**Who it is for**
- A robotics institute with its own workshop. It studies balance and fast hand-eye work, and shows the results to visitors.
- It needs an adult-size, two-legged humanoid robot that plays table tennis against a person.

**What it must do**
- Have 30 driven axes, the number our motion software is written for, ready at switch-on without homing moves.
- Walk at 2 km/h, and use stairs with steps 150 mm high and 300 mm deep.
- Reach a ball 850 mm to the side of its centre line with the paddle's centre, and swing the paddle at 5 m/s.
- Hold and throw up a 40 mm ball with the other hand.
- Carry 0.5 kg in each hand.
- See the ball with its own eyes, and measure the forces under each foot.

**Limits**
- 1,650 mm tall, 65 kg.
- Passes an 800 mm doorway with its arms hanging.
- 48 V, 600 W on average, one hour on a charge. One person changes the battery with hand tools.
- Indoor use on dry floors.

**Safety**
- Emergency stop to ISO 13850, from the robot and from the table.
- It stays standing after a stop or a loss of power. The arms then sink at no more than 30 degrees a second.
- It hangs from a hoist between trials.

**Making and cost**
- Two a year, and every joint must be open to repair by us.
- A premium product: performance comes before price, but tooling for two robots must stay small.
- We have general machine, sheet metal, welding, plastics, woodworking and electronics shops, with outside suppliers for casting, moulding, heat treatment, coating and standard drive parts.

## Design

## What the legs have to lift

The brief allows 65 kg. My estimate comes to 72.5 kg, so I size the joints for 711 N.

- **Step:** raising the body 150 mm on one leg, with a 300 mm thigh and a 315 mm shin, puts the knee 201 mm from the line between hip and ankle: 711 N × 0.201 m = 143 N m.
- **One-leg stance:** the body hangs beside the hip by half the hip spacing.
- **Toe stance:** the sole pads end 158 mm ahead of the ankle: 711 N × 0.158 m = 112 N m.
- **Walking:** 0.56 m/s over a 760 mm hip height is 42 degrees a second, so torque sizes the legs, not speed.

I divide the 30 axes into six per leg, seven per arm, two at the waist and two at the neck. The seventh arm axis lets the elbow move aside while the paddle keeps its place and angle.

## Narrow hips and motors across the leg

| Choice | Option | Result |
|---|---|---|
| Hip spacing | 240 mm | 711 N × 0.12 m = 85 N m at hip roll, above the drive's rated 67 |
| | **168 mm** | 60 N m; 14 mm remains between the legs' covers |
| Leg drive | Servomotor in line with its gear | Ends 84 + 18 + 50 + 8 + 102 = 262 mm from the centre line, where the arm hangs (240 mm) |
| | Frameless motor on the gear's shaft | 0.42 N m × 120 × 0.7 = 35 N m, too little |
| | **Servomotor across the leg, with a belt** | 0.4 N m × 2 × 120 × 0.7 = 67 N m; the leg is 185 mm wide |
| Thigh frame | Milled from one block | 396 × 96 × 137 mm is a 14.6 kg billet, and closed sides keep the gears out |
| | **Two cheeks and two webs** | Plates of 8 mm; the far cheek goes on last |

The windowed inner cheek alone has a section modulus of 8 × (96³ − 72³) / (6 × 96) = 7,100 mm³, or 4,200 mm³ at the webs' screw holes. At 143 N m that is nominally 34 MPa at most; three times that at the edge of a hole, 102 MPa, is still below the alloy's fatigue strength of about 160 MPa. Dowels hold both cheeks in line, and with them the gear and the pivot bearing opposite.

## One joint in three sizes

Twenty-eight axes use a strain wave gear set in a turned housing, with an output bearing beside it. The wrist roll axes have bought gearheads. Eight M6 screws carry a leg gear's torque by friction: 8 × 15.5 kN × 0.1 × 15 mm = 186 N m, above the 157 N m peak.

A leg, the trunk or an arm hangs on a single bearing at the hip yaw, waist yaw and upper arm twist. These joints get larger crossed roller bearings. The hip's bears 276 N m of static tilt, against 157 N m from one hip axis and 222 N m from both at once. The shoulder pitch also carries its arm on one bearing, but its normal one bears 176 N m.

| Axis | Need, N m | Rated / peak, N m |
|---|---|---|
| Hip roll | 60 | 67 / 157 |
| Hip pitch | On one leg, the waist's 69, and 40 kg 50 mm ahead of the hip: 89, briefly | 67 / 157 |
| Knee | 143, briefly | 84 / 157 |
| Ankle pitch | 112, briefly | 67 / 157 |
| Ankle roll | 711 N × 96 mm = 68, briefly | 67 / 157 |
| Waist tilt | 34 kg, 250 mm up, leaning 20 degrees, with both arms level: 69 | 100 / 157 |
| Hip and waist yaw | No weight; acceleration only | 29 / 65 |
| Shoulder pitch and roll | 5.5 kg at 300 mm, 0.5 kg at 717 mm: 20 | 29 / 65 |
| Elbow | 2.5 kg at 180 mm, 0.5 kg at 367 mm: 6.2 | 7.8 / 28 |
| Upper arm twist, elbow square | 6.2 | 7 / 21 |
| Forearm twist, neck | Less than the upper arm twist | 7 / 21 |
| Wrist pitch | Payload at 137 mm: 0.7 | 7.8 / 28 |
| Wrist roll | Payload at 137 mm: 0.7 | 2.4 / 4.8 |

The link masses are estimates.

## Reaching and hitting the ball

The shoulders are 480 mm apart. Links of 350 and 230 mm, and 137 mm from wrist to paddle centre, reach 240 + 717 = 957 mm sideways.

Shoulder, elbow and wrist pitch turn at 225, 350 and 350 degrees a second. With the arm straight their speeds add up to 3.93 × 0.717 + 6.11 × 0.367 + 6.11 × 0.137 = 5.9 m/s. With the elbow bent 40 degrees, 5.6 m/s remains.

Two cameras, 128 mm apart, take 200 frames a second. A ball at 5 m/s moves 25 mm between frames. The left hand has a cup with 41 mm between its ribs near the mouth.

## Standing still without power

The eleven motors that carry the body have spring-applied brakes. At a hip, 0.9 N m × 2 × 120 = 216 N m exceeds the joint's peak.

A latching button and a radio receiver feed a safety relay. It first has the computer bring the robot to a stand, and cuts the drives a second later. Relay boards then short the shoulder, upper arm and elbow motors through resistors, so that the arms sink slowly.

Fifteen axes have an absolute encoder at the output. The other fifteen have a multi-turn encoder on the motor, so none needs homing.

## Materials and processes for two robots a year

| Pieces | Material | Process and what it asks |
|---|---|---|
| Leg and arm frames, cross blocks, trunk sides | Aluminium 7075-T6 | Milled; leg windows have corners of 6.5 to 9 mm |
| Gear hubs, seats, housings, covers | Aluminium 7075-T6 | Turned and drilled; pilots centre each on the next |
| Input shafts, bearing shims | Steel C45 | Turned; shims ground to their own bearing |
| Pivot pins | Stainless steel 303 | Turned |
| Battery door, back plate, button plate | Aluminium 6061-T6 | Laser-cut, flat |
| Leg panels | ABS | Laser-cut, flat |
| Thigh covers, head halves | ABS | Thermoformed; the head's cheeks have 1.5 degrees of draft |
| Most trunk covers, shin and foot covers | ABS | Filament-printed with their screw posts |
| Small covers, ball cup | Resin | Resin-printed |
| Paddle | Plywood, rubber | Laser-cut |

Gear sets, bearings, motors, belts, drives, sensors, computers and battery are bought. The power, relay, fuse and encoder boards are our own.

## Leads through turning joints

Each leg's five power feeds and one control lead run in one sleeve. It crosses the waist near both axes, then passes lined windows in the pelvis plate and the hip yoke. Each 420 W drive has its own 15 A fuse. At shoulder pitch and both arm twists the bus lies in a loop that rolls as the joint turns.

## Building and repair

1. Build each gear on its driven link, then add the carrying plate, motor and any belt.
2. Stack each leg from the foot up, and join both to the pelvis plate.
3. Add the waist, trunk sides and battery bay, then arms and head.
4. Close the chest and belly. Then add the electronics at the back, their box, and the head's cameras and shells.
5. Slide the battery in last, or the electronics are wired to a live dock. Then shut its door and the hatch.

An arm comes off at the six screws of its shoulder fork, once the shells are off: three hold the front cheek, three the rear one. The battery is behind a hatch with two screws and a door with four.

## Check against the brief

| Target | Verdict |
|---|---|
| 30 axes, no homing | Met |
| 1,650 mm tall | Met: 1,644 mm |
| 65 kg | Missed: 72.5 kg estimated, and the reserve supply and the larger pack come on top. The joints are sized for 72.5 kg and must be checked again with both. I know no cheap way to take off even 7.5 kg: will the institute accept the extra weight? |
| 800 mm doorway | Met: about 700 mm, with the arms 2 degrees out so that the elbows clear the flanks |
| 2 km/h | To be tested |
| 150 mm steps | To be tested; the knee has 9% in hand |
| 300 mm treads | Met going up with a 270 mm foot. Coming down to be tested: at 304 mm over the ankle's belt guard the toe overhangs by 4 mm, but from the guard's back to the front of the pads it is 134 + 158 = 292 mm, so the pads stand on the tread if the foot lands within 8 mm |
| 850 mm reach | Met on the paddle's side, for balls at least 930 mm above the floor; 957 mm at shoulder height. On the other side it must step |
| 5 m/s paddle | To be tested; 5.6 m/s calculated |
| 0.5 kg a hand | To be tested; the estimated loads are within the ratings |
| Hold and throw the ball | Holding met; the throw to be tested |
| Sight, foot forces | Fitted: two cameras, and a 2,000 N sensor in each foot; tracking to be tested |
| 48 V, 600 W, one hour | 48 V met; running time to be tested: 48 V × 13 Ah = 624 Wh, only 4% spare with a new pack fully drained. Ageing takes more than that, so a larger pack has to be worked out |
| Battery change | Met: six screws, and the plug parts as the pack slides out |
| Emergency stop, stays standing | Stop to be tested, and its chain shown to reach performance level c. ISO 13850 also wants yellow behind the red button: the button plate is still black and must change. Missed if power fails in mid-step: the brakes lock the pose, and it can fall. A reserve supply, which the stop must still cut off, must carry the drives, the safety relay and the motion computer to a stand; its size and weight have to be worked out. Until it is proved, the robot may walk and play only on a hoist line, with eyes and deck sized for the catch. The catch's pull has to be worked out too: even a taut line doubles a sudden load, to 2 × 72.5 = 145 kg, and slack, a slanting pull, the reserve and the larger pack come on top, against 150 kg for both eyes |
| Arms sink at up to 30 degrees a second | To be tested; 20 N m / 42 N m s/rad is 27 at a shoulder, less the gears' friction. In the forearm the elbow's rate adds to the shoulder's, and is still to be calculated; if the sum passes 30, the relay boards need smaller resistors |
| Hoist | Met under a spreader bar: two eyes of 75 kg each, pulled straight up |
| Indoor use | Met; hips and ankles are open, so it must stay indoors |
| Every joint open to repair | Met at 28; the two wrist roll gearheads are replaced whole. Will spare gearheads do for the institute there? |
| Little tooling | Met: no moulds, only forms for thigh covers, head halves and visor |
| Cost | Not costed |

Two weak spots remain. A thigh raised straight ahead meets the pelvis shield at 75 degrees, and must turn out to go higher. Limbs can also reach one another, so the controller has to keep them apart.

The model that follows still lacks the reserve supply, the larger pack, the yellow behind the stop button, and the eyes and deck for the catch, and can't be released without them.

design.py (build123d, millimetres) builds the pieces and their assembly, and ends with product, the parts list, where each made piece names the folder of its shop programs. Its other words: bodies: what moves as one, the first standing still; joins: how the copies of a body hold; joints: a tree, each at 0 in the pose drawn; couples: gears, screws, belts and cables; cables: drawn only; order: each copy with the way it comes from, and how far; show: about six seconds of the product at work; slings: cloth or cord fast to two bodies; yearly: how many are made in a year; spec: the ratings, loads, sizes and flows of such a product; drives: what moves each axis; tools: tool points with their payload; balances: it walks, flies, swims or balances. Part 1 of 6:

FILE: design.py
import functools
import itertools
import math
from collections import defaultdict
from contextlib import contextmanager
from dataclasses import dataclass, replace

from build123d import *


# ---------------------------------------------------------------- skeleton
# Each link is drawn upright round its own joint, for the left side: x outward, y backward, z up.
ANKLE_Z, SHIN, THIGH, HIP_X = 145, 315, 300, 84
HIP_Y = 50  # the legs stand behind the waist, so that the thighs rise well before they come to the shield
HIP_Z = ANKLE_Z + SHIN + THIGH
TILT_Z, NECK_Y, NECK_Z, HEAD_Z = 1005, -12, 1436, 1516
SHOULDER_X, SHOULDER_Z, UPPER_ARM, FOREARM = 240, 1300, 350, 230
ARM_SPREAD, ARM_TWIST = {"left": 9.5, "right": 7}, {"left": -6, "right": 0}

PLATE, THIN_PLATE, WALL = 8, 6, 2
LEAD_IN, PLAY, DOWEL_GRIP, SOCKET_DEPTH = 0.4, 0.02, 0.01, 5
X, Y, Z = Vector(1, 0, 0), Vector(0, 1, 0), Vector(0, 0, 1)
UPSIDE_DOWN = Rot(0, 180, 0)


# ---------------------------------------------------------------- sketches and planes
def frame(origin, z_dir, x_dir=None):
    """A place whose z points along z_dir."""
    return Plane(origin, x_dir or (Y if abs(Vector(z_dir).X) > 0.9 else X), z_dir).location


def side_view(x):
    """Sketch plane for (y, z); it extrudes toward +x."""
    return Plane.YZ.offset(x)


def front_view(y):
    """Sketch plane for (x, z); it extrudes toward -y."""
    return Plane.XZ.offset(-y)


def top_view(z):
    """Sketch plane for (x, y); it extrudes toward +z."""
    return Plane.XY.offset(z)


def polar(radius, degrees):
    return radius * math.cos(math.radians(degrees)), radius * math.sin(math.radians(degrees))


def circle_of(diameter, count, start=0):
    return [polar(diameter / 2, start + k * 360 / count) for k in range(count)]


def grid(us, vs):
    return [(u, v) for u in us for v in vs]


def mirrored(half):
    """A whole outline from its corners on the +u side."""
    return [*half, *((-p[0], *p[1:]) for p in reversed(half) if p[0])]


def outline(*corners):
    """A face through corners (u, v) or (u, v, radius)."""
    if sum(a[0] * b[1] - a[1] * b[0] for a, b in zip(corners, corners[1:] + corners[:1])) < 0:
        corners = corners[::-1]
    path = []
    for before, corner, after in zip(corners[-1:] + corners[:-1], corners, corners[1:] + corners[:1]):
        at = Vector(*corner[:2])
        if len(corner) < 3 or not corner[2]:
            path.append((at, None, at))
            continue
        back, on = (Vector(*before[:2]) - at).normalized(), (Vector(*after[:2]) - at).normalized()
        half = math.acos(back.dot(on)) / 2
        reach = corner[2] / math.tan(half)
        path.append((at + back * reach, at + (back + on).normalized() * (corner[2] / math.sin(half) - corner[2]), at + on * reach))
    edges = []
    for (start, mid, end), (following, _, _) in zip(path, path[1:] + path[:1]):
        if mid is not None:
            edges.append(Edge.make_three_point_arc(start, mid, end))
        if (following - end).length > 1e-6:
            edges.append(Edge.make_line(end, following))
    return Face(Wire(edges))


def grown(corners, by, radius=0):
    """The face through corners (u, v), with each side moved outward and the corners rounded."""
    spots = [Vector(*c) for c in corners]
    hand = math.copysign(1, sum(a.cross(b).Z for a, b in zip(spots, spots[1:] + spots[:1])))
    normals = [(b - a).normalized().cross(Z) * hand for a, b in zip(spots, spots[1:] + spots[:1])]
    return outline(*((*tuple(p + (m + n) * (by / (1 + m.dot(n))))[:2], radius) for p, m, n in zip(spots, normals[-1:] + normals[:-1], normals)))


def window(u0, u1, v0, v1, radius=0):
    return outline((u0, v0, radius), (u1, v0, radius), (u1, v1, radius), (u0, v1, radius))


def disc(diameter, u=0, v=0):
    return Face(Wire.make_circle(diameter / 2, Plane((u, v, 0))))


def half_section(*corners):
    """The face to revolve, through corners (diameter, z) or (diameter, z, chamfer)."""
    spots, points = [Vector(c[0] / 2, 0, c[1]) for c in corners], []
    for k, (corner, at) in enumerate(zip(corners, spots)):
        near = spots[k - 1], spots[(k + 1) % len(spots)]
        points += [at + (n - at).normalized() * corner[2] for n in near] if len(corner) > 2 else [at]
    return Face(Wire.make_polygon(points))


def pad(plane, amount, *faces, mode=Mode.ADD):
    """Extrudes sketches from a plane, in the part that is being built."""
    extrude([plane * face for face in faces], amount=amount, dir=plane.z_dir, mode=mode)


def pocket(plane, amount, *faces):
    pad(plane, amount, *faces, mode=Mode.SUBTRACT)


def block(x0, x1, y0, y1, z0, z1):
    return Solid.make_box(x1 - x0, y1 - y0, z1 - z0, Plane((x0, y0, z0)))


def turned(*corners):
    return Solid.revolve(half_section(*corners), 360, Axis.Z)


def bore(place, diameter, depth, lead_in=LEAD_IN):
    """A round seat with a lead-in, from a place down its -z."""
    add(place * turned((0, 0), (diameter + 2 * lead_in, 0), (diameter, -lead_in), (diameter, -depth), (0, -depth)), mode=Mode.SUBTRACT)


def keyed_socket(place, width, height):
    """The socket of a bought unit; one long side is shorter, so that its plug goes in one way only."""
    pocket(Plane(place), -SOCKET_DEPTH, outline((-height / 2, -width / 2), (height / 2, 1.5 - width / 2), (height / 2, width / 2 - 1.5), (-height / 2, width / 2)))


# ---------------------------------------------------------------- screws and dowels
# Every screw and set screw that goes into metal is set with medium thread locker.
PITCH = {2: 0.4, 2.5: 0.45, 3: 0.5, 4: 0.7, 5: 0.8, 6: 1}
CLEARANCE = {2: 2.4, 2.5: 2.9, 2.9: 3.4, 3: 3.4, 4: 4.5, 5: 5.5, 6: 6.6}
CAP_HEAD = {2: 3.8, 2.5: 4.5, 3: 5.5, 4: 7, 5: 8.5, 6: 10}
HEX_KEY = {2: 1.5, 2.5: 2, 3: 2.5, 4: 3, 5: 4, 6: 5}
STANDARD = {"Cap screw": "ISO4762", "Button screw": "ISO7380", "Sunk screw": "ISO10642", "Set screw": "ISO4026", "Tapping screw": "TAPPING"}


@dataclass(frozen=True)
class Screws:
    """A pattern of screws: each place is under a head, and grip is the length that passes freely."""
    kind: str
    d: float
    length: float
    grip: float
    places: tuple
    sink: float = 0

    @property
    def name(self):
        return f"{self.kind} {'' if self.kind == 'Tapping screw' else 'M'}{self.d}x{self.length}"

    def moved(self, place):
        return replace(self, places=tuple(place * p for p in self.places))


def screws(d, length, grip, plane, points, way=1, kind="Cap screw", sink=0):
    """Screws with their heads on a sketch plane; way is 1 if the heads lie on the side toward which it extrudes."""
    return Screws(kind, d, length, grip, tuple(frame(plane.from_local_coords(p), plane.z_dir * way, plane.x_dir) for p in points), sink)


def clearance_holes(*patterns):
    for s in patterns:
        free, head = CLEARANCE[s.d], CAP_HEAD.get(s.d, 5.5) + 1
        if s.kind == "Sunk screw":
            mouth = [(0, s.sink), (2.24 * s.d + 2 * s.sink, s.sink), (free, (free - 2.24 * s.d) / 2)]
        else:
            mouth = [(0, s.sink), (head, s.sink), (head, 0), (free, 0)] if s.sink else [(0, 0), (free, 0)]
        hole = turned(*mouth, (free, -s.grip), (0, -s.grip))
        add([place * hole for place in s.places], mode=Mode.SUBTRACT)


def tapped_holes(*patterns, through=0):
    """Threads at their major diameter: blind ones 3.5 pitches deeper than the screw, or through so much metal."""
    for s in patterns:
        d = 0.8 * s.d if s.kind == "Tapping screw" else s.d
        floor = s.grip + through if through else s.length + 3.5 * PITCH.get(s.d, 0.5)
        hole = turned((0, -s.grip), (d, -s.grip), (d, -floor), (0, -floor))
        add([place * hole for place in s.places], mode=Mode.SUBTRACT)


def thread_list(*patterns, extra=1):
    """The tapped holes of a bought piece."""
    return [{"male": False, "d": s.d, "pitch": PITCH[s.d], "from": spot(p * Pos(0, 0, -s.grip)), "to": spot(p * Pos(0, 0, -s.length - extra))} for s in patterns for p in s.places]


def spot(place):
    return [round(v, 4) for v in (place.position if isinstance(place, Location) else place)]


@functools.cache
def make_screw(kind, d, length):
    head, height, key = {"Cap screw": (CAP_HEAD.get(d), d, HEX_KEY.get(d)), "Button screw": (1.9 * d, 0.55 * d, 0.65 * d), "Sunk screw": (2.24 * d, 0, 0.65 * d),
                         "Set screw": (d, 0, d / 2), "Tapping screw": (5.6, 2.4, 2)}[kind]
    crown = {"Cap screw": [(d, 0), (head, 0), (head, height)], "Sunk screw": [(d, (d - head) / 2), (head, 0)], "Set screw": [(d, 0)]}
    crown = crown.get(kind, [(d, 0), (head, 0), (head, 0.2 * height), (0.55 * head, height)])
    with BuildPart() as screw:
        revolve(half_section((0, -length), (d, -length), *crown, (0, height)), Axis.Z)
        pocket(top_view(height), -0.45 * d, outline(*circle_of(key / math.cos(math.pi / 6), 6)))
    return screw.part


def make_lock_nut():
    with BuildPart() as nut:
        pad(Plane.XY, 3.2, outline(*circle_of(8.08, 6)))
        pad(Plane.XY, 5, disc(6.6))
        Hole(2)
    return nut.part


@dataclass(frozen=True)
class Dowels:
    """A pattern of dowel pins: each place is on a joint's face, with z toward the piece that slides on to their proud ends."""
    d: float
    length: float
    proud: float
    places: tuple

    @property
    def name(self):
        return f"Dowel {self.d}x{self.length}"

    def moved(self, place):
        return replace(self, places=tuple(place * p for p in self.places))


def dowels(d, length, proud, plane, points, way=1):
    return Dowels(d, length, proud, tuple(frame(plane.from_local_coords(p), plane.z_dir * way, plane.x_dir) for p in points))


def dowel_seats(*patterns):
    """The holes that the pins are pressed into; an undersize dowel reamer makes sure that every pin grips in aluminium."""
    for s in patterns:
        for place in s.places:
            bore(place, s.d - DOWEL_GRIP, s.length - s.proud + 0.5, 0.3)


def dowel_holes(*patterns, through=0):
    """The reamed holes that slide over the pins: blind, or through so much metal."""
    for s in patterns:
        for place in s.places:
            bore(place * UPSIDE_DOWN, s.d + PLAY, through or s.proud + 1, 0.3)


def make_dowel(d, length):
    """Ground to m6, which is 0.01 over its size."""
    with BuildPart() as pin:
        revolve(half_section((0, 0), (d + 0.01, 0, 0.1 * d), (d + 0.01, length, 0.1 * d), (0, length)), Axis.Z)
    return pin.part


KEYWAY_DEPTHS = {2: (1.2, 1), 3: (1.8, 1.4), 4: (2.5, 1.8)}  # DIN 6885, by the key's width: in the shaft, in the hub


@dataclass(frozen=True)
class Key:
    """A parallel key, DIN 6885 A, on the +x side of a shaft."""
    width: float
    length: float
    shaft_d: float
    z: float

    @property
    def name(self):
        return f"Key {self.width}x{self.width}x{self.length}"

    @property
    def floor(self):
        return self.shaft_d / 2 - KEYWAY_DEPTHS[self.width][0]

    @property
    def place(self):
        return frame((self.floor, 0, self.z), X, Z)


def key_outline(width, length):
    return window(-length / 2, length / 2, -width / 2, width / 2, width / 2)


def make_key(width, length):
    with BuildPart() as key:
        pad(Plane.XY, width, key_outline(width, length))
    return key.part


def shaft_keyway(key):
    pocket(Plane(key.place), key.width, key_outline(key.width, key.length))


def hub_keyway(key):
    pocket(Plane.XY, 100, window(0, key.shaft_d / 2 + KEYWAY_DEPTHS[key.width][1], -key.width / 2, key.width / 2))


def hub_screws(d, shaft_d, z, key=None, count=2):
    """The set screws of a hub: the first bears on the key or on a flat, the second on the shaft, square to the first."""
    tips = key.floor + key.width if key else shaft_d / 2 - FLAT, shaft_d / 2
    return Screws("Set screw", d, d + 1, 0, tuple(Rot(0, 0, 90 * k) * frame((tip + d + 1, 0, z), X) for k, tip in enumerate(tips[:count])))


def set_screw_holes(pattern, outside):
    for place in pattern.places:
        pocket(Plane((0, 0, place.position.Z), z_dir=Plane(place).z_dir), outside, disc(pattern.d))


# ---------------------------------------------------------------- bearings
BALL_BEARINGS = {"683": (3, 7, 3), "685": (5, 11, 5), "688": (8, 16, 5), "6800": (10, 19, 5), "6901": (12, 24, 6), "6903": (17, 30, 7)}


def ball_track(number, play=0):
    """Where the two rings meet; the balls are drawn as a ridge on the inner one"""
    d, outer, width = BALL_BEARINGS[number]
    land = d + 0.32 * (outer - d) + play
    return [(land, 0.3 * width), (land + 0.2 * (outer - d), 0.5 * width), (land, 0.7 * width)]


def make_ball_bearing_inner(number):
    (d, _, width), track = BALL_BEARINGS[number], ball_track(number)
    with BuildPart() as ring:
        revolve(half_section((d, 0), (track[0][0], 0), *track, (track[0][0], width), (d, width)), Axis.Z)
    return ring.part


def make_ball_bearing_outer(number):
    """The outer ring with its seals."""
    (d, outer, width), track = BALL_BEARINGS[number], ball_track(number, 0.1)
    seal, land = track[0][0], outer - 0.3 * (outer - d)
    with BuildPart() as ring:
        revolve(half_section((seal, 0.3), (land, 0.3), (land, 0), (outer, 0), (outer, width), (land, width), (land, width - 0.3), (seal, width - 0.3), *track[::-1]), Axis.Z)
    return ring.part


# ---------------------------------------------------------------- strain wave joints
@dataclass(frozen=True)
class Gear:
    """One size of joint. Its z runs from the driven link's face (base) to the carrying plate (height)."""
    size: int
    ratio: int
    height: float
    od: float  # circular spline and housing
    width: float
    teeth_d: float
    cup: float  # length of the cup below the circular spline
    boss_d: float
    boss_t: float
    boss_bore: float
    bolt_circle: float
    bolt: float
    holes: int  # in the circular spline
    output_circle: float
    output_bolt: float
    output_count: int
    output_length: float
    pins: tuple  # the two dowels beside the output screws: diameter, length, circle
    plug_d: float  # hub of the wave generator
    plug_top: float
    plug_bore: float
    plug_key: float  # its width; the smallest gear has a flat instead
    plug_screw: float
    roller: tuple  # output bearing: bore, outside, width
    shim: float
    shoulder: float  # the hub's lip over the bearing's inner ring
    spigot: float
    lower_bearing: str
    upper_bearing: str
    cover_boss: float
    shaft_end: float
    plate: float  # the carrying plate
    grams: tuple  # circular spline, flexspline, wave generator, outer ring, inner ring
    wide: float = 0  # outside of the seat ring, where the output bearing is too large for the through bolts to pass it
    base: float = 0
    slim: bool = False  # a wide joint whose seat ring and housing are centred by the bearing itself, which leaves room for the harness round them

    @property
    def tag(self):
        return f"{self.size} wide" if self.wide else f"{self.size}"

    @property
    def roller_tag(self):
        """Joints with the same output bearing share it and its shim."""
        return next(g.tag for g in GEARS + WIDE_GEARS if g.roller == self.roller)

    @property
    def roller_z(self):
        return self.base + self.shim

    @property
    def roller_top(self):
        return self.roller_z + self.roller[2]

    @property
    def split_z(self):
        """The face of the housing that looks at the seat ring."""
        return self.roller_top - SLIM_PILOT * self.slim

    @property
    def cup_z(self):
        return self.roller_top + self.shoulder

    @property
    def spline_z(self):
        return self.cup_z + self.cup

    @property
    def cover_z(self):
        return self.spline_z + self.width

    @property
    def bearing_z(self):
        return self.cover_z + self.plug_top + 0.5

    @property
    def boss_top(self):
        return self.bearing_z + BALL_BEARINGS[self.upper_bearing][2] + 1

    @property
    def hub_z(self):
        """Where the hub of a pulley or a rotor begins."""
        return self.boss_top + 1

    @property
    def shaft_d(self):
        return BALL_BEARINGS[self.upper_bearing][0]

    @property
    def output_screws(self):
        head = self.cup_z + self.boss_t
        return screws(self.output_bolt, self.output_length, head - self.base, top_view(head), circle_of(self.output_circle, self.output_count, 180 / self.output_count))

    @property
    def output_dowels(self):
        """Pressed through the hub; they stand out into the flexspline's boss and into the driven link."""
        d, length, circle = self.pins
        return dowels(d, length, length - (self.cup_z + self.boss_t - 0.5 - self.base), top_view(self.base), circle_of(circle, 2), -1)

    @property
    def thread_z(self):
        """Where the threads for the long screws begin: in the seat ring, or in a wide joint's housing."""
        return self.spline_z if self.wide else self.roller_top - NIP

    def through_bolts(self, stack):
        """The bolts that hold the gear on a stack of plates."""
        head, points = self.height + stack, circle_of(self.bolt_circle, 6, 30) + (circle_of(self.bolt_circle, 2) if self.size == 25 else [])
        length = 5 * (math.ceil((head - self.thread_z) / 5) + 1 if self.wide else math.floor((head - 1) / 5))
        return screws(self.bolt, length, head - self.thread_z, top_view(head), points)

    @property
    def closing_screws(self):
        """They close the gear as a unit, before it meets its carrying plate."""
        head, points = self.height - SUNK, [polar(self.bolt_circle / 2, a) for a in ((60, 120, 240, 300) if self.size == 25 else (0, 180))]
        return screws(self.bolt, 16 if self.wide else 5 * math.floor((head - 3) / 5), head - self.thread_z, top_view(head), points, kind="Sunk screw", sink=SUNK)

    @property
    def seat_screws(self):
        """They draw a wide joint's seat ring to its housing."""
        if self.slim:
            head = self.roller_top + SLIM_FLANGE
            return screws(2, 12, head - self.split_z + NIP, top_view(head), circle_of((self.roller[1] + self.wide) / 2, 12, 15))
        head = self.base + 0.5 + SUNK
        return screws(3, 16, self.roller_top - head, top_view(head), circle_of(self.wide - 9, self.holes), -1, "Sunk screw", SUNK)

    @property
    def key(self):
        """It drives the wave generator, and ends just under the top of its hub."""
        return Key(self.plug_key, PLUG_KEY_LENGTH, self.plug_bore, self.cover_z + self.plug_top - 0.5 - PLUG_KEY_LENGTH / 2) if self.plug_key else None

    @property
    def plug_screws(self):
        return hub_screws(self.plug_screw, self.plug_bore, self.cover_z + self.plug_top / 2, self.key)


# The output screws, class 12.9, hold 186, 67 and 36 N m by friction; the dowels beside them bear 245, 105 and 75 N m more.
GEAR_25 = Gear(25, 120, 50, 85, 10, 63.5, 21.8, 40, 5.2, 20, 75, 4, 12, 30, 6, 8, 30, (4, 24, 33), 25, 5.2, 11, 4, 4, (40, 65, 10), 2.5, 2, 12, "685", "6800", 36, 77, PLATE, (210, 84, 126, 93, 67))
GEAR_20 = Gear(20, 100, 47, 70, 7.5, 50.8, 21.3, 32, 4.5, 16, 62, 3, 12, 24, 4, 8, 25, (3, 24, 25), 21, 4.7, 9, 3, 3, (30, 55, 10), 2.5, 2, 12, "685", "688", 30, 76, PLATE, (130, 56, 84, 72, 48))
GEAR_14 = Gear(14, 100, 39, 50, 6, 35.6, 18.5, 23, 3, 11, 44, 3, 6, 17, 4, 6, 20, (3, 18, 18.5), 14.6, 4, 6, 0, 3, (25, 37, 7), 2.5, 2, 8, "683", "685", 22, 62, THIN_PLATE, (45, 18, 27, 17, 13))
# A whole leg, the trunk or a whole arm hangs on the one bearing of a wide joint. Its static tilting moment is 276 or 176 N m, against 157 from a hip and 65
# from one shoulder axis; the hub's lip is twice as thick as in a fork, with a round relief at its root.
GEAR_20_WIDE = replace(GEAR_20, roller=GEAR_25.roller, wide=80, shoulder=4, base=-2, output_length=30, pins=(3, 28, 25))
GEAR_14_WIDE = replace(GEAR_14, roller=GEAR_20.roller, wide=64, shoulder=4, base=-5, output_length=25, pins=(3, 24, 18.5), slim=True)
GEARS, WIDE_GEARS = (GEAR_25, GEAR_20, GEAR_14), (GEAR_20_WIDE, GEAR_14_WIDE)
FLAT, SPIGOT_LENGTH, PILOT, SUNK, WIDE_FLANGE = 0.5, 3, 1.5, 0.2, 8
SLIM_PILOT, SLIM_FLANGE, RELIEF_R, PLUG_KEY_LENGTH = 2, 5, 1.5, 10
NIP = 0.15  # the seat is so much shallower than its bearing, which may be 0.12 under its width
HUB_NIP = 0.02  # the hub's shank is so much shorter than its bearing and shim together
CUP_PIN_PLAY = 0.06  # a flexspline's dowel holes are so much over size: the hub's pilot centres it, and the dowels only back up its screws
SHIM_STOCK = 0.3  # a shim is turned so much thicker, and ground to suit the measured width of its own bearing
TIGHT, SNUG = 0.01, 0.007  # interference of a bearing's pressed ring, and of a journal under 10
BOND, END_ROOM = 0.03, 0.5  # play round a bonded ring; room at the end of one that floats
FLUTE_D, FLUTE_CIRCLE, FLUTE_Z = 12, 91, 19  # round the housings of the leg gears
WRIST_FLUTE_D, WRIST_FLUTE_CIRCLE = 6, 53  # round the seat ring of a wrist's gear


def make_circular_spline(g):
    with BuildPart() as ring:  # the fine teeth of the set are drawn as smooth faces
        pad(top_view(g.spline_z), g.width, disc(g.od) - disc(g.teeth_d + 0.1))
        pocket(top_view(g.spline_z), g.width, *(disc(CLEARANCE[g.bolt], *p) for p in circle_of(g.bolt_circle, g.holes, 30) + circle_of(g.bolt_circle, 2) * (g.holes == 6)))
    return ring.part


def make_flexspline(g):
    outer, inner, low = g.teeth_d - 0.4, g.teeth_d - 2, g.cup_z
    with BuildPart() as cup:
        revolve(half_section((g.boss_bore, low), (g.boss_d, low), (g.boss_d, low + 1), (outer, low + 1, 2), (outer, g.cover_z), (inner, g.cover_z),
                             (inner, low + 1.8, 1.6), (g.boss_d, low + 1.8), (g.boss_d, low + g.boss_t), (g.boss_bore, low + g.boss_t)), Axis.Z)
        clearance_holes(g.output_screws)
        pocket(top_view(low), g.boss_t, *(disc(g.pins[0] + CUP_PIN_PLAY, *p) for p in circle_of(g.pins[2], 2)))
    return cup.part


def make_wave_generator(g):
    outer, top = g.teeth_d - 2.2, g.cover_z - 0.3
    with BuildPart() as plug:
        revolve(half_section((g.plug_bore, g.spline_z), (outer, g.spline_z), (outer, top), (0.88 * outer, top), (0.88 * outer, top - 2), (0.78 * outer, top - 2),
                             (0.78 * outer, top), (g.plug_d, top), (g.plug_d, g.cover_z + g.plug_top), (g.plug_bore, g.cover_z + g.plug_top)), Axis.Z)
        if g.key:
            hub_keyway(g.key)
        set_screw_holes(g.plug_screws, g.plug_d)
    return plug.part


def roller_ring(g, edge, way):
    """One ring of an output bearing; its rollers or balls are drawn as a ridge on the inner one"""
    track, mid, roller = (g.roller[0] + g.roller[1]) / 2 + way * 0.2, g.roller_z + g.roller[2] / 2, g.roller[2] / 4
    with BuildPart() as ring:
        revolve(half_section((edge, g.roller_z), (track, g.roller_z), (track, mid - roller), (track + roller, mid), (track, mid + roller), (track, g.roller_top), (edge, g.roller_top)), Axis.Z)
    return ring.part


def make_roller_outer(g):
    return roller_ring(g, g.roller[1], 1)


def make_roller_inner(g):
    return roller_ring(g, g.roller[0], -1)


def make_output_shim(g):
    """Drawn for a bearing of full width; it is left thicker by as much as its bearing is under, so that the output screws nip the inner ring before the hub bottoms."""
    with BuildPart() as shim:
        pad(top_view(g.base), g.shim, disc(g.roller[0] + 0.4 * (g.roller[1] - g.roller[0])) - disc(g.roller[0] + 0.1))
    return shim.part


def hub_flange(g):
    return g.roller[0] + 0.3 * (g.roller[1] - g.roller[0])


def make_gear_hub(g):
    """The output bearing's inner ring is pressed on to it, and it carries the flexspline; the input shaft's lower bearing floats in it."""
    seat, flange, foot = g.roller[0] + TIGHT, hub_flange(g), g.base + HUB_NIP
    _, outer, width = BALL_BEARINGS[g.lower_bearing]
    top, pilot, spigot, low = g.cup_z + 2.5, g.boss_bore - PLAY, g.spigot - PLAY, g.base - SPIGOT_LENGTH
    floor = top - width - END_ROOM
    with BuildPart() as hub:
        revolve(half_section((0, low), (spigot, low, LEAD_IN), (spigot, foot), (seat, foot, LEAD_IN), (seat, g.roller_top), (flange, g.roller_top),
                             (flange, g.cup_z), (pilot, g.cup_z), (pilot, top, LEAD_IN), (outer, top, 0.3), (outer, floor), (outer - 1.5, floor),
                             (outer - 1.5, floor - 1), (0, floor - 1)), Axis.Z)
        if g.wide:
            revolve(Plane.XZ * window(seat / 2 - RELIEF_R, flange, g.roller_top - 2 * RELIEF_R, g.roller_top, RELIEF_R), Axis.Z, mode=Mode.SUBTRACT)
        clearance_holes(g.output_screws)
        dowel_seats(g.output_dowels)
    return hub.part


def make_gear_seat(g, fluted=False):
    """Holds the output bearing's outer ring, which stands proud of it, so that the screws clamp the ring."""
    outer, rim, low, top = g.roller[1], g.wide or g.od, g.base + 0.5, g.split_z - NIP
    with BuildPart() as seat:
        revolve(half_section((outer - 4, low), (rim, low, LEAD_IN), (rim, top, 0.3), (outer, top, 0.3), (outer, g.roller_z), (outer - 4, g.roller_z)), Axis.Z)
        if fluted:
            pocket(top_view(g.roller_top - 2), -g.roller_top, *(disc(WRIST_FLUTE_D, *p) for p in circle_of(WRIST_FLUTE_CIRCLE, 12, 15)))
        if g.slim:
            tapped_holes(g.seat_screws, through=top - low)
        elif g.wide:
            clearance_holes(g.seat_screws)
        else:
            tapped_holes(g.through_bolts(0), g.closing_screws, through=top)
    return seat.part


def make_gear_housing(g):
    """Clamps the outer ring and carries the circular spline; a lip at each end centres them."""
    inner, lip, rim, outer = g.teeth_d + 1, (g.wide or g.od) + PLAY, (g.wide or g.od) + 2.5, g.od + 2.5
    press = g.roller[1] - 3 if g.wide else min(inner, g.roller[1] - 3)
    flange = [(rim, g.roller_top + WIDE_FLANGE, LEAD_IN), (outer, g.roller_top + WIDE_FLANGE)] if g.wide else []
    with BuildPart() as housing:
        revolve(half_section((press, g.roller_top), (lip, g.roller_top), (lip, g.roller_top - PILOT, 0.3), (rim, g.roller_top - PILOT), *flange, (outer, g.spline_z + PILOT),
                             (g.od + PLAY, g.spline_z + PILOT, 0.3), (g.od + PLAY, g.spline_z), (inner, g.spline_z), (inner, g.roller_top + 2), (press, g.roller_top + 2)), Axis.Z)
        if g is GEAR_25:
            pocket(top_view(FLUTE_Z), g.cup, *(disc(FLUTE_D, *p) for p in circle_of(FLUTE_CIRCLE, 12, 15)))
        if g.wide:
            tapped_holes(g.seat_screws, can_bolts(g), g.closing_screws)
        else:
            clearance_holes(g.through_bolts(0), g.closing_screws)
    return housing.part


def make_slim_housing(g):
    """Sits on the outer ring and clamps it; the hub's lip turns in its recess."""
    inner, outer, pilot, recess, flange = g.teeth_d + 1, g.od + 2.5, g.roller[1] + PLAY, hub_flange(g) + 2.5, g.roller_top + SLIM_FLANGE
    with BuildPart() as housing:
        revolve(half_section((pilot - 3, g.roller_top), (pilot, g.roller_top), (pilot, g.split_z, 0.3), (g.wide, g.split_z), (g.wide, flange), (outer, flange), (outer, g.spline_z + PILOT),
                             (g.od + PLAY, g.spline_z + PILOT, 0.3), (g.od + PLAY, g.spline_z), (inner, g.spline_z), (inner, g.cup_z + 0.5), (recess, g.cup_z + 0.5),
                             (recess, g.roller_top + 1), (pilot - 3, g.roller_top + 1)), Axis.Z)
        clearance_holes(g.seat_screws)
        tapped_holes(can_bolts(g), g.closing_screws)
    return housing.part


def make_gear_cover(g):
    """Closes the gear and is the pilot for the carrying plate; the upper input bearing is bonded in it, and locates the shaft."""
    _, outer, width = BALL_BEARINGS[g.upper_bearing]
    boss, room = g.cover_boss - PLAY, g.plug_d + 2
    with BuildPart() as cover:
        revolve(half_section((g.teeth_d + 1, g.cover_z), (g.od + PLAY, g.cover_z), (g.od + PLAY, g.cover_z - PILOT, 0.3), (g.od + 2.5, g.cover_z - PILOT), (g.od + 2.5, g.height, LEAD_IN),
                             (boss, g.height), (boss, g.boss_top, LEAD_IN), (outer - 2, g.boss_top), (outer - 2, g.bearing_z + width), (outer + BOND, g.bearing_z + width),
                             (outer + BOND, g.bearing_z, 0.3), (room, g.bearing_z), (room, g.cover_z + 1), (g.teeth_d + 1, g.cover_z + 1)), Axis.Z)
        clearance_holes(g.through_bolts(0), g.closing_screws)
    return cover.part


def make_input_shaft(g):
    low, _, width = BALL_BEARINGS[g.lower_bearing]
    foot, plug, top = g.cup_z + 2.5, g.plug_bore - PLAY, g.shaft_d - 0.01
    lower, upper = (d + (SNUG if d < 10 else TIGHT) for d in (low, g.shaft_d))
    with BuildPart() as shaft:
        revolve(half_section((0, foot - width), (lower, foot - width, 0.3), (lower, foot), (low + 1.2, foot), (low + 1.2, g.spline_z - 2), (g.plug_bore + 2, g.spline_z - 2),
                             (g.plug_bore + 2, g.spline_z), (plug, g.spline_z), (plug, g.bearing_z), (upper, g.bearing_z), (upper, g.boss_top - 0.5),
                             (top, g.boss_top - 0.5), (top, g.shaft_end, 0.3), (0, g.shaft_end)), Axis.Z)
        if g.key:
            shaft_keyway(g.key)
        else:
            pocket(side_view(g.plug_bore / 2 - FLAT), 2, window(-6, 6, g.cover_z - 0.5, g.cover_z + g.plug_top - 0.3))
        if g is GEAR_25:
            shaft_keyway(PULLEY_40.key(g.hub_z))
        else:
            pocket(side_view(g.shaft_d / 2 - FLAT), 2, window(-6, 6, g.hub_z, g.shaft_end))
    return shaft.part


def gear_output(g, place, through=0):
    """What a driven link needs at a gear: the pilot hole, the threads and the holes for the dowels."""
    bore(place * Pos(0, 0, g.base), g.spigot, through or SPIGOT_LENGTH + 2.5)
    tapped_holes(g.output_screws.moved(place), through=through)
    dowel_holes(g.output_dowels.moved(place), through=through)


def gear_mount(g, place, can=False):
    """What a carrying plate needs at a gear: the pilot bore, the bolt holes and the recess for a motor can."""
    bore(place * Pos(0, 0, g.height + g.plate - can * CAN_RECESS), g.cover_boss, g.plate)
    clearance_holes(g.through_bolts(g.plate).moved(place))
    if can:
        bore(place * Pos(0, 0, g.height + g.plate), g.od, CAN_RECESS, 0.3)


# ---------------------------------------------------------------- frameless motors on the gear's own shaft
FRAMELESS = {20: (50, 35, 26), 14: (32, 20, 12)}  # by gear size: stator outside, stator inside, rotor bore
STACK, END_TURNS, AIR_GAP, CAN_RECESS, CAN_FLANGE, COLLAR = 14, 4, 0.5, 1, 3, 6
MAGNET_D, MAGNET_T, LEAD_HOLE = 6, 2.5, 4.5  # the stator's leads pass with their crimped contacts, which then clip into their plug
ENCODER_SIZE, ENCODER_HOLES, BOARD_T = (44, 16), 38, 1.6
COUNTER_FLANGE, COUNTER_HOLES, COUNTER_D, COUNTER_HEIGHT = 36, 30, 24, 9  # a multi-turn encoder
ENCODER_SCREWS, COUNTER_SCREWS = (screws(2, 5, BOARD_T, top_view(BOARD_T), circle_of(apart, 2)) for apart in (ENCODER_HOLES, COUNTER_HOLES))


def stack_z(g):
    return g.hub_z + COLLAR


def can_top(g):
    return stack_z(g) + STACK + END_TURNS + 5.5


def can_bolts(g):
    return g.through_bolts(g.plate + CAN_FLANGE - CAN_RECESS)


def lead_z(g):
    return stack_z(g) + STACK + END_TURNS / 2 + 0.5


def rotor_screws(g):
    return hub_screws(3, g.shaft_d, stack_z(g) - COLLAR / 2, count=2 if g.key else 1)


def make_stator(g):
    outer, inner, _ = FRAMELESS[g.size]
    with BuildPart() as stator:
        pad(top_view(stack_z(g)), STACK, disc(outer) - disc(inner))
        pad(top_view(stack_z(g) - END_TURNS), STACK + 2 * END_TURNS, disc(outer - 3.2) - disc(inner + 1))
    return stator.part


def make_rotor(g):
    _, inner, rotor_bore = FRAMELESS[g.size]
    with BuildPart() as rotor:
        pad(top_view(stack_z(g)), STACK, disc(inner - 2 * AIR_GAP) - disc(rotor_bore))
    return rotor.part


def make_rotor_hub(g):
    seat, low, top = FRAMELESS[g.size][2] - 0.04, stack_z(g) - COLLAR, can_top(g) - 2.5
    with BuildPart() as hub:
        revolve(half_section((g.shaft_d, low, 0.3), (seat + 3, low), (seat + 3, stack_z(g)), (seat, stack_z(g)), (seat, stack_z(g) + STACK + 1, LEAD_IN), (9, stack_z(g) + STACK + 1),
                             (9, top), (MAGNET_D + 0.05, top), (MAGNET_D + 0.05, top - MAGNET_T), (0, top - MAGNET_T), (0, g.shaft_end + 1), (g.shaft_d, g.shaft_end + 1)), Axis.Z)
        set_screw_holes(rotor_screws(g), seat)
    return hub.part


def make_motor_can(g):
    outer = FRAMELESS[g.size][0]
    low, seat, top = g.height + g.plate - CAN_RECESS, stack_z(g) + STACK, can_top(g)
    with BuildPart() as can:
        revolve(half_section((outer + 0.05, low, LEAD_IN), (g.od - PLAY, low, 0.3), (g.od - PLAY, low + CAN_FLANGE), (outer + 4.5, low + CAN_FLANGE), (outer + 4.5, top, 0.8),
                             (12, top), (12, top - 4), (outer - 2.4, top - 4), (outer - 2.4, seat), (outer + 0.05, seat)), Axis.Z)
        clearance_holes(can_bolts(g))
        tapped_holes(*(s.moved(Pos(0, 0, top)) for s in [COUNTER_SCREWS] + [ENCODER_SCREWS] * (g is GEAR_20)), through=5)
        pocket(front_view(outer / 2 - 3), -8, disc(LEAD_HOLE, 0, lead_z(g)))
    return can.part


def make_magnet():
    with BuildPart() as magnet:
        pad(Plane.XY, MAGNET_T, disc(MAGNET_D))
    return magnet.part


def make_encoder_board():
    with BuildPart() as board:
        pad(Plane.XY, BOARD_T, window(-ENCODER_SIZE[0] / 2, ENCODER_SIZE[0] / 2, -ENCODER_SIZE[1] / 2, ENCODER_SIZE[1] / 2))
        with GridLocations(ENCODER_HOLES, 0, 2, 1):
            Hole(1.1)
    return board.part


def make_multi_turn_encoder():
    """Counts the motor's turns even without power, so that its axis knows its angle when it is switched on."""
    with BuildPart() as encoder:
        revolve(half_section((0, 0), (COUNTER_FLANGE, 0), (COUNTER_FLANGE, BOARD_T), (COUNTER_D, BOARD_T), (COUNTER_D, COUNTER_HEIGHT, 0.5), (0, COUNTER_HEIGHT)), Axis.Z)
        keyed_socket(frame((0, -COUNTER_D / 2, 5), -Y, Z), 10, 4)
        clearance_holes(COUNTER_SCREWS)
    return encoder.part


# ---------------------------------------------------------------- servomotors and belts
@dataclass(frozen=True)
class Motor:
    """A brushless servomotor with its encoder; z = 0 is its face, and the shaft points along z."""
    watts: int
    d: float
    length: float
    tail: float  # the narrower end, which holds the encoder and any brake
    pilot: float
    bolt_circle: float
    bolt: float
    count: int
    shaft_d: float
    shaft_length: float
    plate: float
    grams: float

    @property
    def face_screws(self):
        """In line with the belt and square to it, so that a key passes between its runs and beside them."""
        return screws(self.bolt, round(self.plate + 4), self.plate, top_view(self.plate), circle_of(self.bolt_circle, self.count))


@dataclass(frozen=True)
class Pulley:
    pitch: float
    teeth: int
    bore: float
    belt: float
    grams: float
    hub: tuple  # diameter, length, set screw
    key_size: tuple = ()  # width, length; a pulley of the arms has a flat instead

    def key(self, hub_z):
        return Key(*self.key_size, self.bore, hub_z + 1 + self.key_size[1] / 2) if self.key_size else None

    def set_screws(self, hub_z):
        return hub_screws(self.hub[2], self.bore, hub_z + self.hub[1] / 2, self.key(hub_z), 2 if self.key_size else 1)

    @property
    def pitch_r(self):
        return self.teeth * self.pitch / (2 * math.pi)

    @property
    def tip_r(self):
        return round(self.pitch_r - 0.127 * self.pitch, 2)

    @property
    def name(self):
        return f"Pulley {self.teeth} teeth"


@dataclass(frozen=True)
class Belt:
    length: float
    large: Pulley
    small: Pulley
    motor: Motor

    @property
    def centres(self):
        straight = self.length - math.pi * (self.large.pitch_r + self.small.pitch_r)
        return round((straight + math.sqrt(straight ** 2 - 8 * (self.large.pitch_r - self.small.pitch_r) ** 2)) / 4, 1)


LEG_MOTOR = Motor(420, 42, 102, 32, 18, 31, 3, 4, 6, 27, PLATE, 660)
ARM_MOTOR = Motor(90, 30, 52, 10, 13, 23, 2.5, 4, 4, 23, THIN_PLATE, 170)
HAND_MOTOR = Motor(30, 22, 44, 10, 9, 17, 2, 4, 4, 21, 4, 85)
PULLEY_40, PULLEY_60 = Pulley(3, 40, 10, 9, 48, (28, 7.5, 5), (3, 16)), Pulley(3, 60, 10, 9, 97, (33, 7.5, 5), (3, 16))
PULLEY_20, PULLEY_16 = Pulley(3, 20, 6, 9, 11, (14, 7.5, 3), (2, 10)), Pulley(3, 16, 6, 9, 7, (14, 7.5, 3), (2, 10))
PULLEY_36, PULLEY_24, PULLEY_15 = Pulley(2, 36, 5, 6, 11, (13, 6, 3)), Pulley(2, 24, 4, 6, 5, (12, 6, 3)), Pulley(2, 15, 4, 6, 3, (12, 6, 3))
LONG_BELT, SHORT_BELT = Belt(321, PULLEY_40, PULLEY_20, LEG_MOTOR), Belt(234, PULLEY_40, PULLEY_20, LEG_MOTOR)
KNEE_BELT, TILT_BELT = Belt(315, PULLEY_40, PULLEY_16, LEG_MOTOR), Belt(345, PULLEY_60, PULLEY_16, LEG_MOTOR)
ARM_BELT, HAND_BELT = Belt(230, PULLEY_36, PULLEY_24, ARM_MOTOR), Belt(126, PULLEY_15, PULLEY_15, HAND_MOTOR)
PULLEY_FLANGE, BELT_PLAY, TENSION_TRAVEL = 1, 0.5, 1
TAIL_SOCKET, TAIL_TURN = Pos(18, 0, 8 - HAND_MOTOR.length), Rot(0, 0, 225)


def make_motor_case(m):
    with BuildPart() as case:
        revolve(half_section((0, -m.length), (m.d - 6, -m.length, 1), (m.d - 6, m.tail - m.length), (m.d, m.tail - m.length, 0.5), (m.d, 0, 0.5), (m.pilot, 0), (m.pilot, 1.5),
                             (m.shaft_d + 0.06, 1.5), (m.shaft_d + 0.06, -8), (0.6 * m.d, -8), (0.6 * m.d, 16 - m.length), (0, 16 - m.length)), Axis.Z)
        tapped_holes(m.face_screws)
        if m is not HAND_MOTOR:
            keyed_socket(frame((0, 0, -m.length), -Z), round(0.45 * m.d), round(0.22 * m.d))
    return case.part


def make_motor_socket(m):
    """Stands out from the tail of the smallest motor, and takes its plug from the side of the shaft."""
    with BuildPart() as socket:
        pad(Plane(TAIL_SOCKET), -7, window(-TAIL_SOCKET.position.X, 4, -5.5, 5.5, 1) - disc(m.d - 6, -TAIL_SOCKET.position.X))
        keyed_socket(TAIL_SOCKET, 8, 4)
    return socket.part


def make_motor_rotor(m):
    with BuildPart() as rotor:
        revolve(half_section((0, 16.1 - m.length), (0.6 * m.d - 1, 16.1 - m.length), (0.6 * m.d - 1, -8.1), (m.shaft_d, -8.1), (m.shaft_d, m.shaft_length, 0.3), (0, m.shaft_length)), Axis.Z)
        if m is LEG_MOTOR:
            shaft_keyway(PULLEY_20.key(GEAR_25.hub_z - GEAR_25.height))
        else:
            pocket(side_view(m.shaft_d / 2 - FLAT), 2, window(-4, 4, m.plate + 1, m.shaft_length))
    return rotor.part


def make_pulley(p):
    face, (hub_d, hub_length, _) = p.belt + 2 * BELT_PLAY, p.hub
    groove = [(p.tip_r + 1, -0.3 * p.pitch), (p.tip_r + 1, 0.3 * p.pitch), (p.tip_r - 0.4 * p.pitch, 0)]
    with BuildPart() as pulley:
        pad(top_view(hub_length + PULLEY_FLANGE), face, disc(2 * p.tip_r) - [Rot(0, 0, k * 360 / p.teeth) * outline(*groove) for k in range(p.teeth)])
        pad(Plane.XY, hub_length, disc(hub_d))
        for z in (hub_length, hub_length + PULLEY_FLANGE + face):
            pad(top_view(z), PULLEY_FLANGE, disc(2 * p.tip_r + 1.5 * p.pitch))
        Hole(p.bore / 2)
        if p.key_size:
            hub_keyway(p.key(0))
        set_screw_holes(p.set_screws(0), hub_d)
    return pulley.part


def make_belt(b):
    """The belt's back and cords; its teeth are left out"""
    def loop(extra):
        r1, r2 = b.large.tip_r + extra, b.small.tip_r + extra
        lean = math.degrees(math.acos((r1 - r2) / b.centres))
        p, q = Vector(polar(r1, lean)), Vector(polar(r2, lean)) + X * b.centres
        flip = lambda v: Vector(v.X, -v.Y)
        return Face(Wire([Edge.make_line(p, q), Edge.make_three_point_arc(q, (b.centres + r2, 0), flip(q)), Edge.make_line(flip(q), flip(p)), Edge.make_three_point_arc(flip(p), (-r1, 0), p)]))

    with BuildPart() as belt:
        pad(top_view(b.large.hub[1] + PULLEY_FLANGE + BELT_PLAY), b.large.belt, loop(0.4 * b.large.pitch) - loop(0))
    return belt.part


def motor_mount(b, face):
    """Slots for a motor, which slides along the belt to tighten it; face is the plate's inner face at the gear, x toward the motor."""
    m, at = b.motor, Plane(face * Pos(b.centres, 0, 0))
    slot = lambda d, u=0, v=0: window(u - d / 2 - TENSION_TRAVEL, u + d / 2 + TENSION_TRAVEL, v - d / 2, v + d / 2, d / 2)
    pocket(at, m.plate, slot(m.pilot + 0.05), *(slot(CLEARANCE[m.bolt], u, v) for u, v in circle_of(m.bolt_circle, m.count)))


# ---------------------------------------------------------------- the far side of a fork
PIVOT_D, PIVOT_SHANK, PIVOT_GAP, MAGNET_TOP, CHIP_RECESS = 12, 8, 7, 12.5, 11
# Each pin with its bearing. The large one bears 2.55 kN at rest; the peak torque of a hip or an ankle puts 1.6 kN on it.
ARM_PIVOT, LEG_PIVOT = ("Pivot pin", "6901"), ("Large pivot pin", "6903")


def make_pivot_pin(bearing):
    """Pressed into the driven link at z = 0; its bearing slides on it, and its end holds the magnet of the joint's absolute encoder."""
    d, _, width = BALL_BEARINGS[bearing]
    end, collar, journal = PIVOT_GAP + width - 0.5, PIVOT_GAP - END_ROOM, d - 0.01
    recess = [(CHIP_RECESS, end), (CHIP_RECESS, MAGNET_TOP)] if end > MAGNET_TOP else []
    with BuildPart() as pin:
        revolve(half_section((0, -PIVOT_SHANK), (PIVOT_D + 0.04, -PIVOT_SHANK, 0.6), (PIVOT_D + 0.04, 0), (d + 3.5, 0), (d + 3.5, collar), (journal, collar), (journal, end, LEAD_IN),
                             *recess, (MAGNET_D + 0.05, MAGNET_TOP), (MAGNET_D + 0.05, MAGNET_TOP - MAGNET_T), (0, MAGNET_TOP - MAGNET_T)), Axis.Z)
    return pin.part


def pivot_mount(place, pivot=LEG_PIVOT):
    """What the far cheek needs: the bearing seat, the window for the encoder and its threads."""
    _, outer, width = BALL_BEARINGS[pivot[1]]
    bore(place * Pos(0, 0, PIVOT_GAP) * Rot(180, 0, 0), outer - TIGHT, width)
    pocket(Plane(place).offset(PIVOT_GAP), PLATE, disc(outer - 6))
    tapped_holes(ENCODER_SCREWS.moved(place * Pos(0, 0, PIVOT_GAP + PLATE)), through=PLATE)


# ---------------------------------------------------------------- covers and drives in general
def tub(plane, shape, steps, wall=0):
    """A cover's body through steps (height, inset) from its rim to its top; with wall, the room inside. shape(inset) is its outline."""
    if wall:
        up = math.copysign(wall, steps[-1][0] - steps[0][0])
        steps = [(steps[0][0] - up, steps[0][1] + wall), *((h - 0.4 * up, i + wall) for h, i in steps[1:-1]), (steps[-1][0] - up, steps[-1][1] + (0.6 if len(steps) > 2 else 1) * wall)]
    return Solid.make_loft([(plane.offset(h) * shape(i)).outer_wire() for h, i in steps], ruled=True)


def prism(plane, amount, face):
    return Solid.extrude(plane * face, plane.z_dir * amount)


def stadium(radius, v0, v1):
    """The outline round two circles at v0 and v1, as a function of its inset."""
    return lambda inset=0: window(inset - radius, radius - inset, v0 - radius + inset, v1 + radius - inset, radius - inset)


def posts(*patterns, diameter=10.5):
    """The columns by which a cover stands on its frame."""
    return [p * turned((0, -s.grip), (diameter, -s.grip), (diameter, s.sink + 1), (0, s.sink + 1)) for s in patterns for p in s.places]


def cover_screws(plane, points, way, sink):
    """M3 screws down in a cover's posts; the plane is the frame's face."""
    return screws(3, 8, 3, plane.offset(3 * way), points, way, sink=sink)


ASKEW = 30  # a round cover that is wider than the resin printer's vat stands diagonally in it, and is drawn so
ASKEW_PLACE, ASKEW_MIDDLE = Rot(0, 0, -ASKEW), Plane.XZ.rotated((0, 0, ASKEW))


def askew(part):
    with BuildPart() as cover:
        add(part.rotate(Axis.Z, ASKEW))
    return cover.part


def handed(part, side):
    return part if side == "left" else mirror(part, Plane.YZ)


# Servo drives, by their rating in amperes: length, width, height, distance of the two screws, screw length.
DRIVE_SIZES = {20: (55, 46, 15, 48, 20), 6: (35, 30, 12, 28, 16)}
SOCKET_ROW, SOCKET_PITCH = 0.37, 0.22  # where the plugs stand on a drive, as parts of its width and its length


def drive_screws(amps, *places):
    _, _, height, apart, length = DRIVE_SIZES[amps]
    one = screws(3, length, height, top_view(height), [(-apart / 2, 0), (apart / 2, 0)])
    return replace(one, places=tuple(p for place in places for p in one.moved(place).places))


def make_servo_drive(amps):
    length, width, height, _, _ = DRIVE_SIZES[amps]
    with BuildPart() as drive:
        pad(Plane.XY, height, window(-length / 2, length / 2, -width / 2, width / 2, 2))
        for v in (SOCKET_ROW * width, -SOCKET_ROW * width):
            keyed_socket(frame((0, v, height), Z, Y * math.copysign(1, v)), round(0.7 * length), round(width / 5.5))
        clearance_holes(drive_screws(amps, Location()))
    return drive.part


# The relay boards that short the arms' motors and the fuse board of each arm have one outline, and stand on two spacers.
SMALL_BOARD, SMALL_BOARD_HOLES, SMALL_SPACER = (46, 30), circle_of(38, 2), 5
RELAY_PLUG, FUSE_PLUGS = (0, -10), grid((-9, 9), [-7])


def small_board_screws(*places):
    one = screws(3, 12, SMALL_SPACER + BOARD_T, top_view(SMALL_SPACER + BOARD_T), SMALL_BOARD_HOLES)
    return replace(one, places=tuple(p for place in places for p in one.moved(place).places))

def make_small_board():
    with BuildPart() as board:
        pad(Plane.XY, BOARD_T, window(-SMALL_BOARD[0] / 2, SMALL_BOARD[0] / 2, -SMALL_BOARD[1] / 2, SMALL_BOARD[1] / 2))
        with Locations(*SMALL_BOARD_HOLES):
            Hole(1.6)
    return board.part


CABLE_SLOT, SLOT_DEPTH = (8, 24), 5  # beside a twist gear


def cable_slot(inset=0, size=CABLE_SLOT):
    width, length = size
    return stadium(width / 2, (width - length) / 2, (length - width) / 2)(inset)


def make_cable_bush(length, size):
    with BuildPart() as bush:
        pad(Plane.XY, -length, cable_slot(0.025, size) - cable_slot(0.6, size))
    return bush.part


def harness_hole(size, inset=0):
    width, depth, corner = size
    return window(inset - width / 2, width / 2 - inset, inset - depth / 2, depth / 2 - inset, corner - inset)


def make_harness_grommet(size, length):
    with BuildPart() as grommet:
        pad(Plane.XY, -length, harness_hole(size, 0.025) - harness_hole(size, 0.6))
    return grommet.part


# ---------------------------------------------------------------- legs: cross blocks and yokes
PITCH_X, PIVOT_X, ROLL_Y, FRONT_PIN_Y = 18, -46, 52, -54
OUTER_X, INNER_X = PITCH_X + GEAR_25.height, PIVOT_X - PIVOT_GAP  # inner faces of the cheeks
YOKE_REAR_Y, YOKE_FRONT_Y = ROLL_Y + GEAR_25.height, FRONT_PIN_Y - PIVOT_GAP
YOKE_DEPTH, YOKE_BASE, YOKE_HALF, CROSS_HALF = 103, 10, 35, 22
YOKE_FACE_Y, CAP_D, CAP_HEIGHT, CAP_SPIGOT = -75, 72, 7, 52
ROLL_GEAR, ROLL_PIVOT = frame((0, ROLL_Y, 0), Y, Z), frame((0, FRONT_PIN_Y, 0), -Y, -X)
YAW_GEAR = Pos(0, 0, YOKE_DEPTH - GEAR_20_WIDE.base)
HARNESS_Y, YOKE_HOLE = -50, (22, 16, 7)  # a leg's harness passes the hip's yoke here and turns with it
YOKE_REAR_SCREWS = screws(5, 20, PLATE, front_view(YOKE_REAR_Y + PLATE), grid((-20, -10, 0, 10, 20), [YOKE_DEPTH - YOKE_BASE / 2]), -1)
YOKE_FRONT_SCREWS = screws(5, 20, PLATE, front_view(YOKE_FRONT_Y - PLATE), grid((-16, 16), [YOKE_DEPTH - YOKE_BASE / 2]), kind="Button screw")
YOKE_REAR_DOWELS = dowels(6, 20, 7, front_view(YOKE_REAR_Y), grid((-29, 29), [YOKE_DEPTH - YOKE_BASE / 2]), -1)  # they bear the roll torque
YOKE_FRONT_DOWELS = dowels(4, 12, 5, front_view(YOKE_FRONT_Y), grid((-25, 25), [YOKE_DEPTH - YOKE_BASE / 2]))
YOKE_COVER_SCREWS = screws(3, 10, 5, front_view(YOKE_FACE_Y + 1), grid((-31, 31), (34, 88)), kind="Button screw", sink=1)
GUARD_SCREWS = cover_screws(front_view(YOKE_REAR_Y + PLATE), [(-21.5, 50), (21.5, 50)], -1, 22)
SENSOR_D, SENSOR_HEIGHT = 80, 15
SENSOR_TOP_SCREWS = screws(5, 16, YOKE_BASE, top_view(YOKE_DEPTH - YOKE_BASE), circle_of(36, 4, 45), -1)


def pitch_gear(z, toward_motor):
    return frame((PITCH_X, 0, z), X, toward_motor)


def pitch_pivot(z):
    return frame((PIVOT_X, 0, z), -X, Z)


def keyhole(radius, half, top):
    """A circle with a straight neck, as a function of its inset."""
    def shape(inset=0):
        r, h = radius - inset, half - inset
        neck = math.sqrt(r * r - h * h)
        return Face(Wire([Edge.make_three_point_arc((-h, neck), (0, -r), (h, neck)), *Wire.make_polygon([(h, neck), (h, top), (-h, top), (-h, neck)], close=False).edges()]))
    return shape


def make_cross_block():
    """Joins the roll and pitch axes of a hip or an ankle; the harness passes through its middle."""
    with BuildPart() as cross:
        pad(top_view(-CROSS_HALF), 2 * CROSS_HALF, outline((PITCH_X, FRONT_PIN_Y, 8), (PITCH_X, ROLL_Y - 7, 6.5), (26, ROLL_Y - 3, 1), (26, ROLL_Y, 1), (-26, ROLL_Y, 4), (PIVOT_X, 16, 8),
                                                           (PIVOT_X, -16, 8), (-14, FRONT_PIN_Y, 8)))
        pocket(top_view(-CROSS_HALF), 2 * CROSS_HALF, outline((PITCH_X - 11.5, FRONT_PIN_Y + 10, 6.5), (PITCH_X - 11.5, ROLL_Y - 12, 6.5), (-25, ROLL_Y - 12, 6.5), (PIVOT_X + 10, 19, 6.5),
                                                              (PIVOT_X + 10, -19, 6.5), (-14, FRONT_PIN_Y + 10, 6.5)))
        gear_output(GEAR_25, pitch_gear(0, Z), through=13)
        gear_output(GEAR_25, ROLL_GEAR, through=13)
        bore(pitch_pivot(0), PIVOT_D, 12)
        bore(ROLL_PIVOT, PIVOT_D, 17)
        bore(ROLL_GEAR, GEAR_25.spigot, 19)
    return cross.part


def make_yoke_rear_plate():
    with BuildPart() as plate:
        pad(front_view(YOKE_REAR_Y + PLATE), PLATE, outline(*mirrored([(YOKE_HALF, YOKE_DEPTH), (YOKE_HALF, 40, 20), (46, 18, 20), (46, -46, 46)])))
        gear_mount(GEAR_25, ROLL_GEAR)
        motor_mount(SHORT_BELT, ROLL_GEAR * Pos(0, 0, GEAR_25.height))
        clearance_holes(YOKE_REAR_SCREWS)
        dowel_holes(YOKE_REAR_DOWELS, through=PLATE)
        tapped_holes(GUARD_SCREWS, through=PLATE)
    return plate.part


def make_yoke_front_plate():
    with BuildPart() as plate:
        pad(front_view(YOKE_FRONT_Y), PLATE, outline(*mirrored([(YOKE_HALF, YOKE_DEPTH), (YOKE_HALF, -YOKE_HALF, YOKE_HALF)])) - window(-23, 23, 26, 86, 7))
        pivot_mount(ROLL_PIVOT)
        clearance_holes(YOKE_FRONT_SCREWS)
        dowel_holes(YOKE_FRONT_DOWELS, through=PLATE)
        tapped_holes(YOKE_COVER_SCREWS, through=PLATE)
    return plate.part


def yoke_base():
    """Solid from the rear plate to its middle, because the whole roll torque twists it there."""
    pad(top_view(YOKE_DEPTH), -YOKE_BASE, window(-YOKE_HALF, YOKE_HALF, YOKE_FRONT_Y, YOKE_REAR_Y))
    pocket(top_view(YOKE_DEPTH), -YOKE_BASE, Pos(0, HARNESS_Y) * harness_hole(YOKE_HOLE))
    tapped_holes(YOKE_REAR_SCREWS, YOKE_FRONT_SCREWS)
    dowel_seats(YOKE_REAR_DOWELS, YOKE_FRONT_DOWELS)
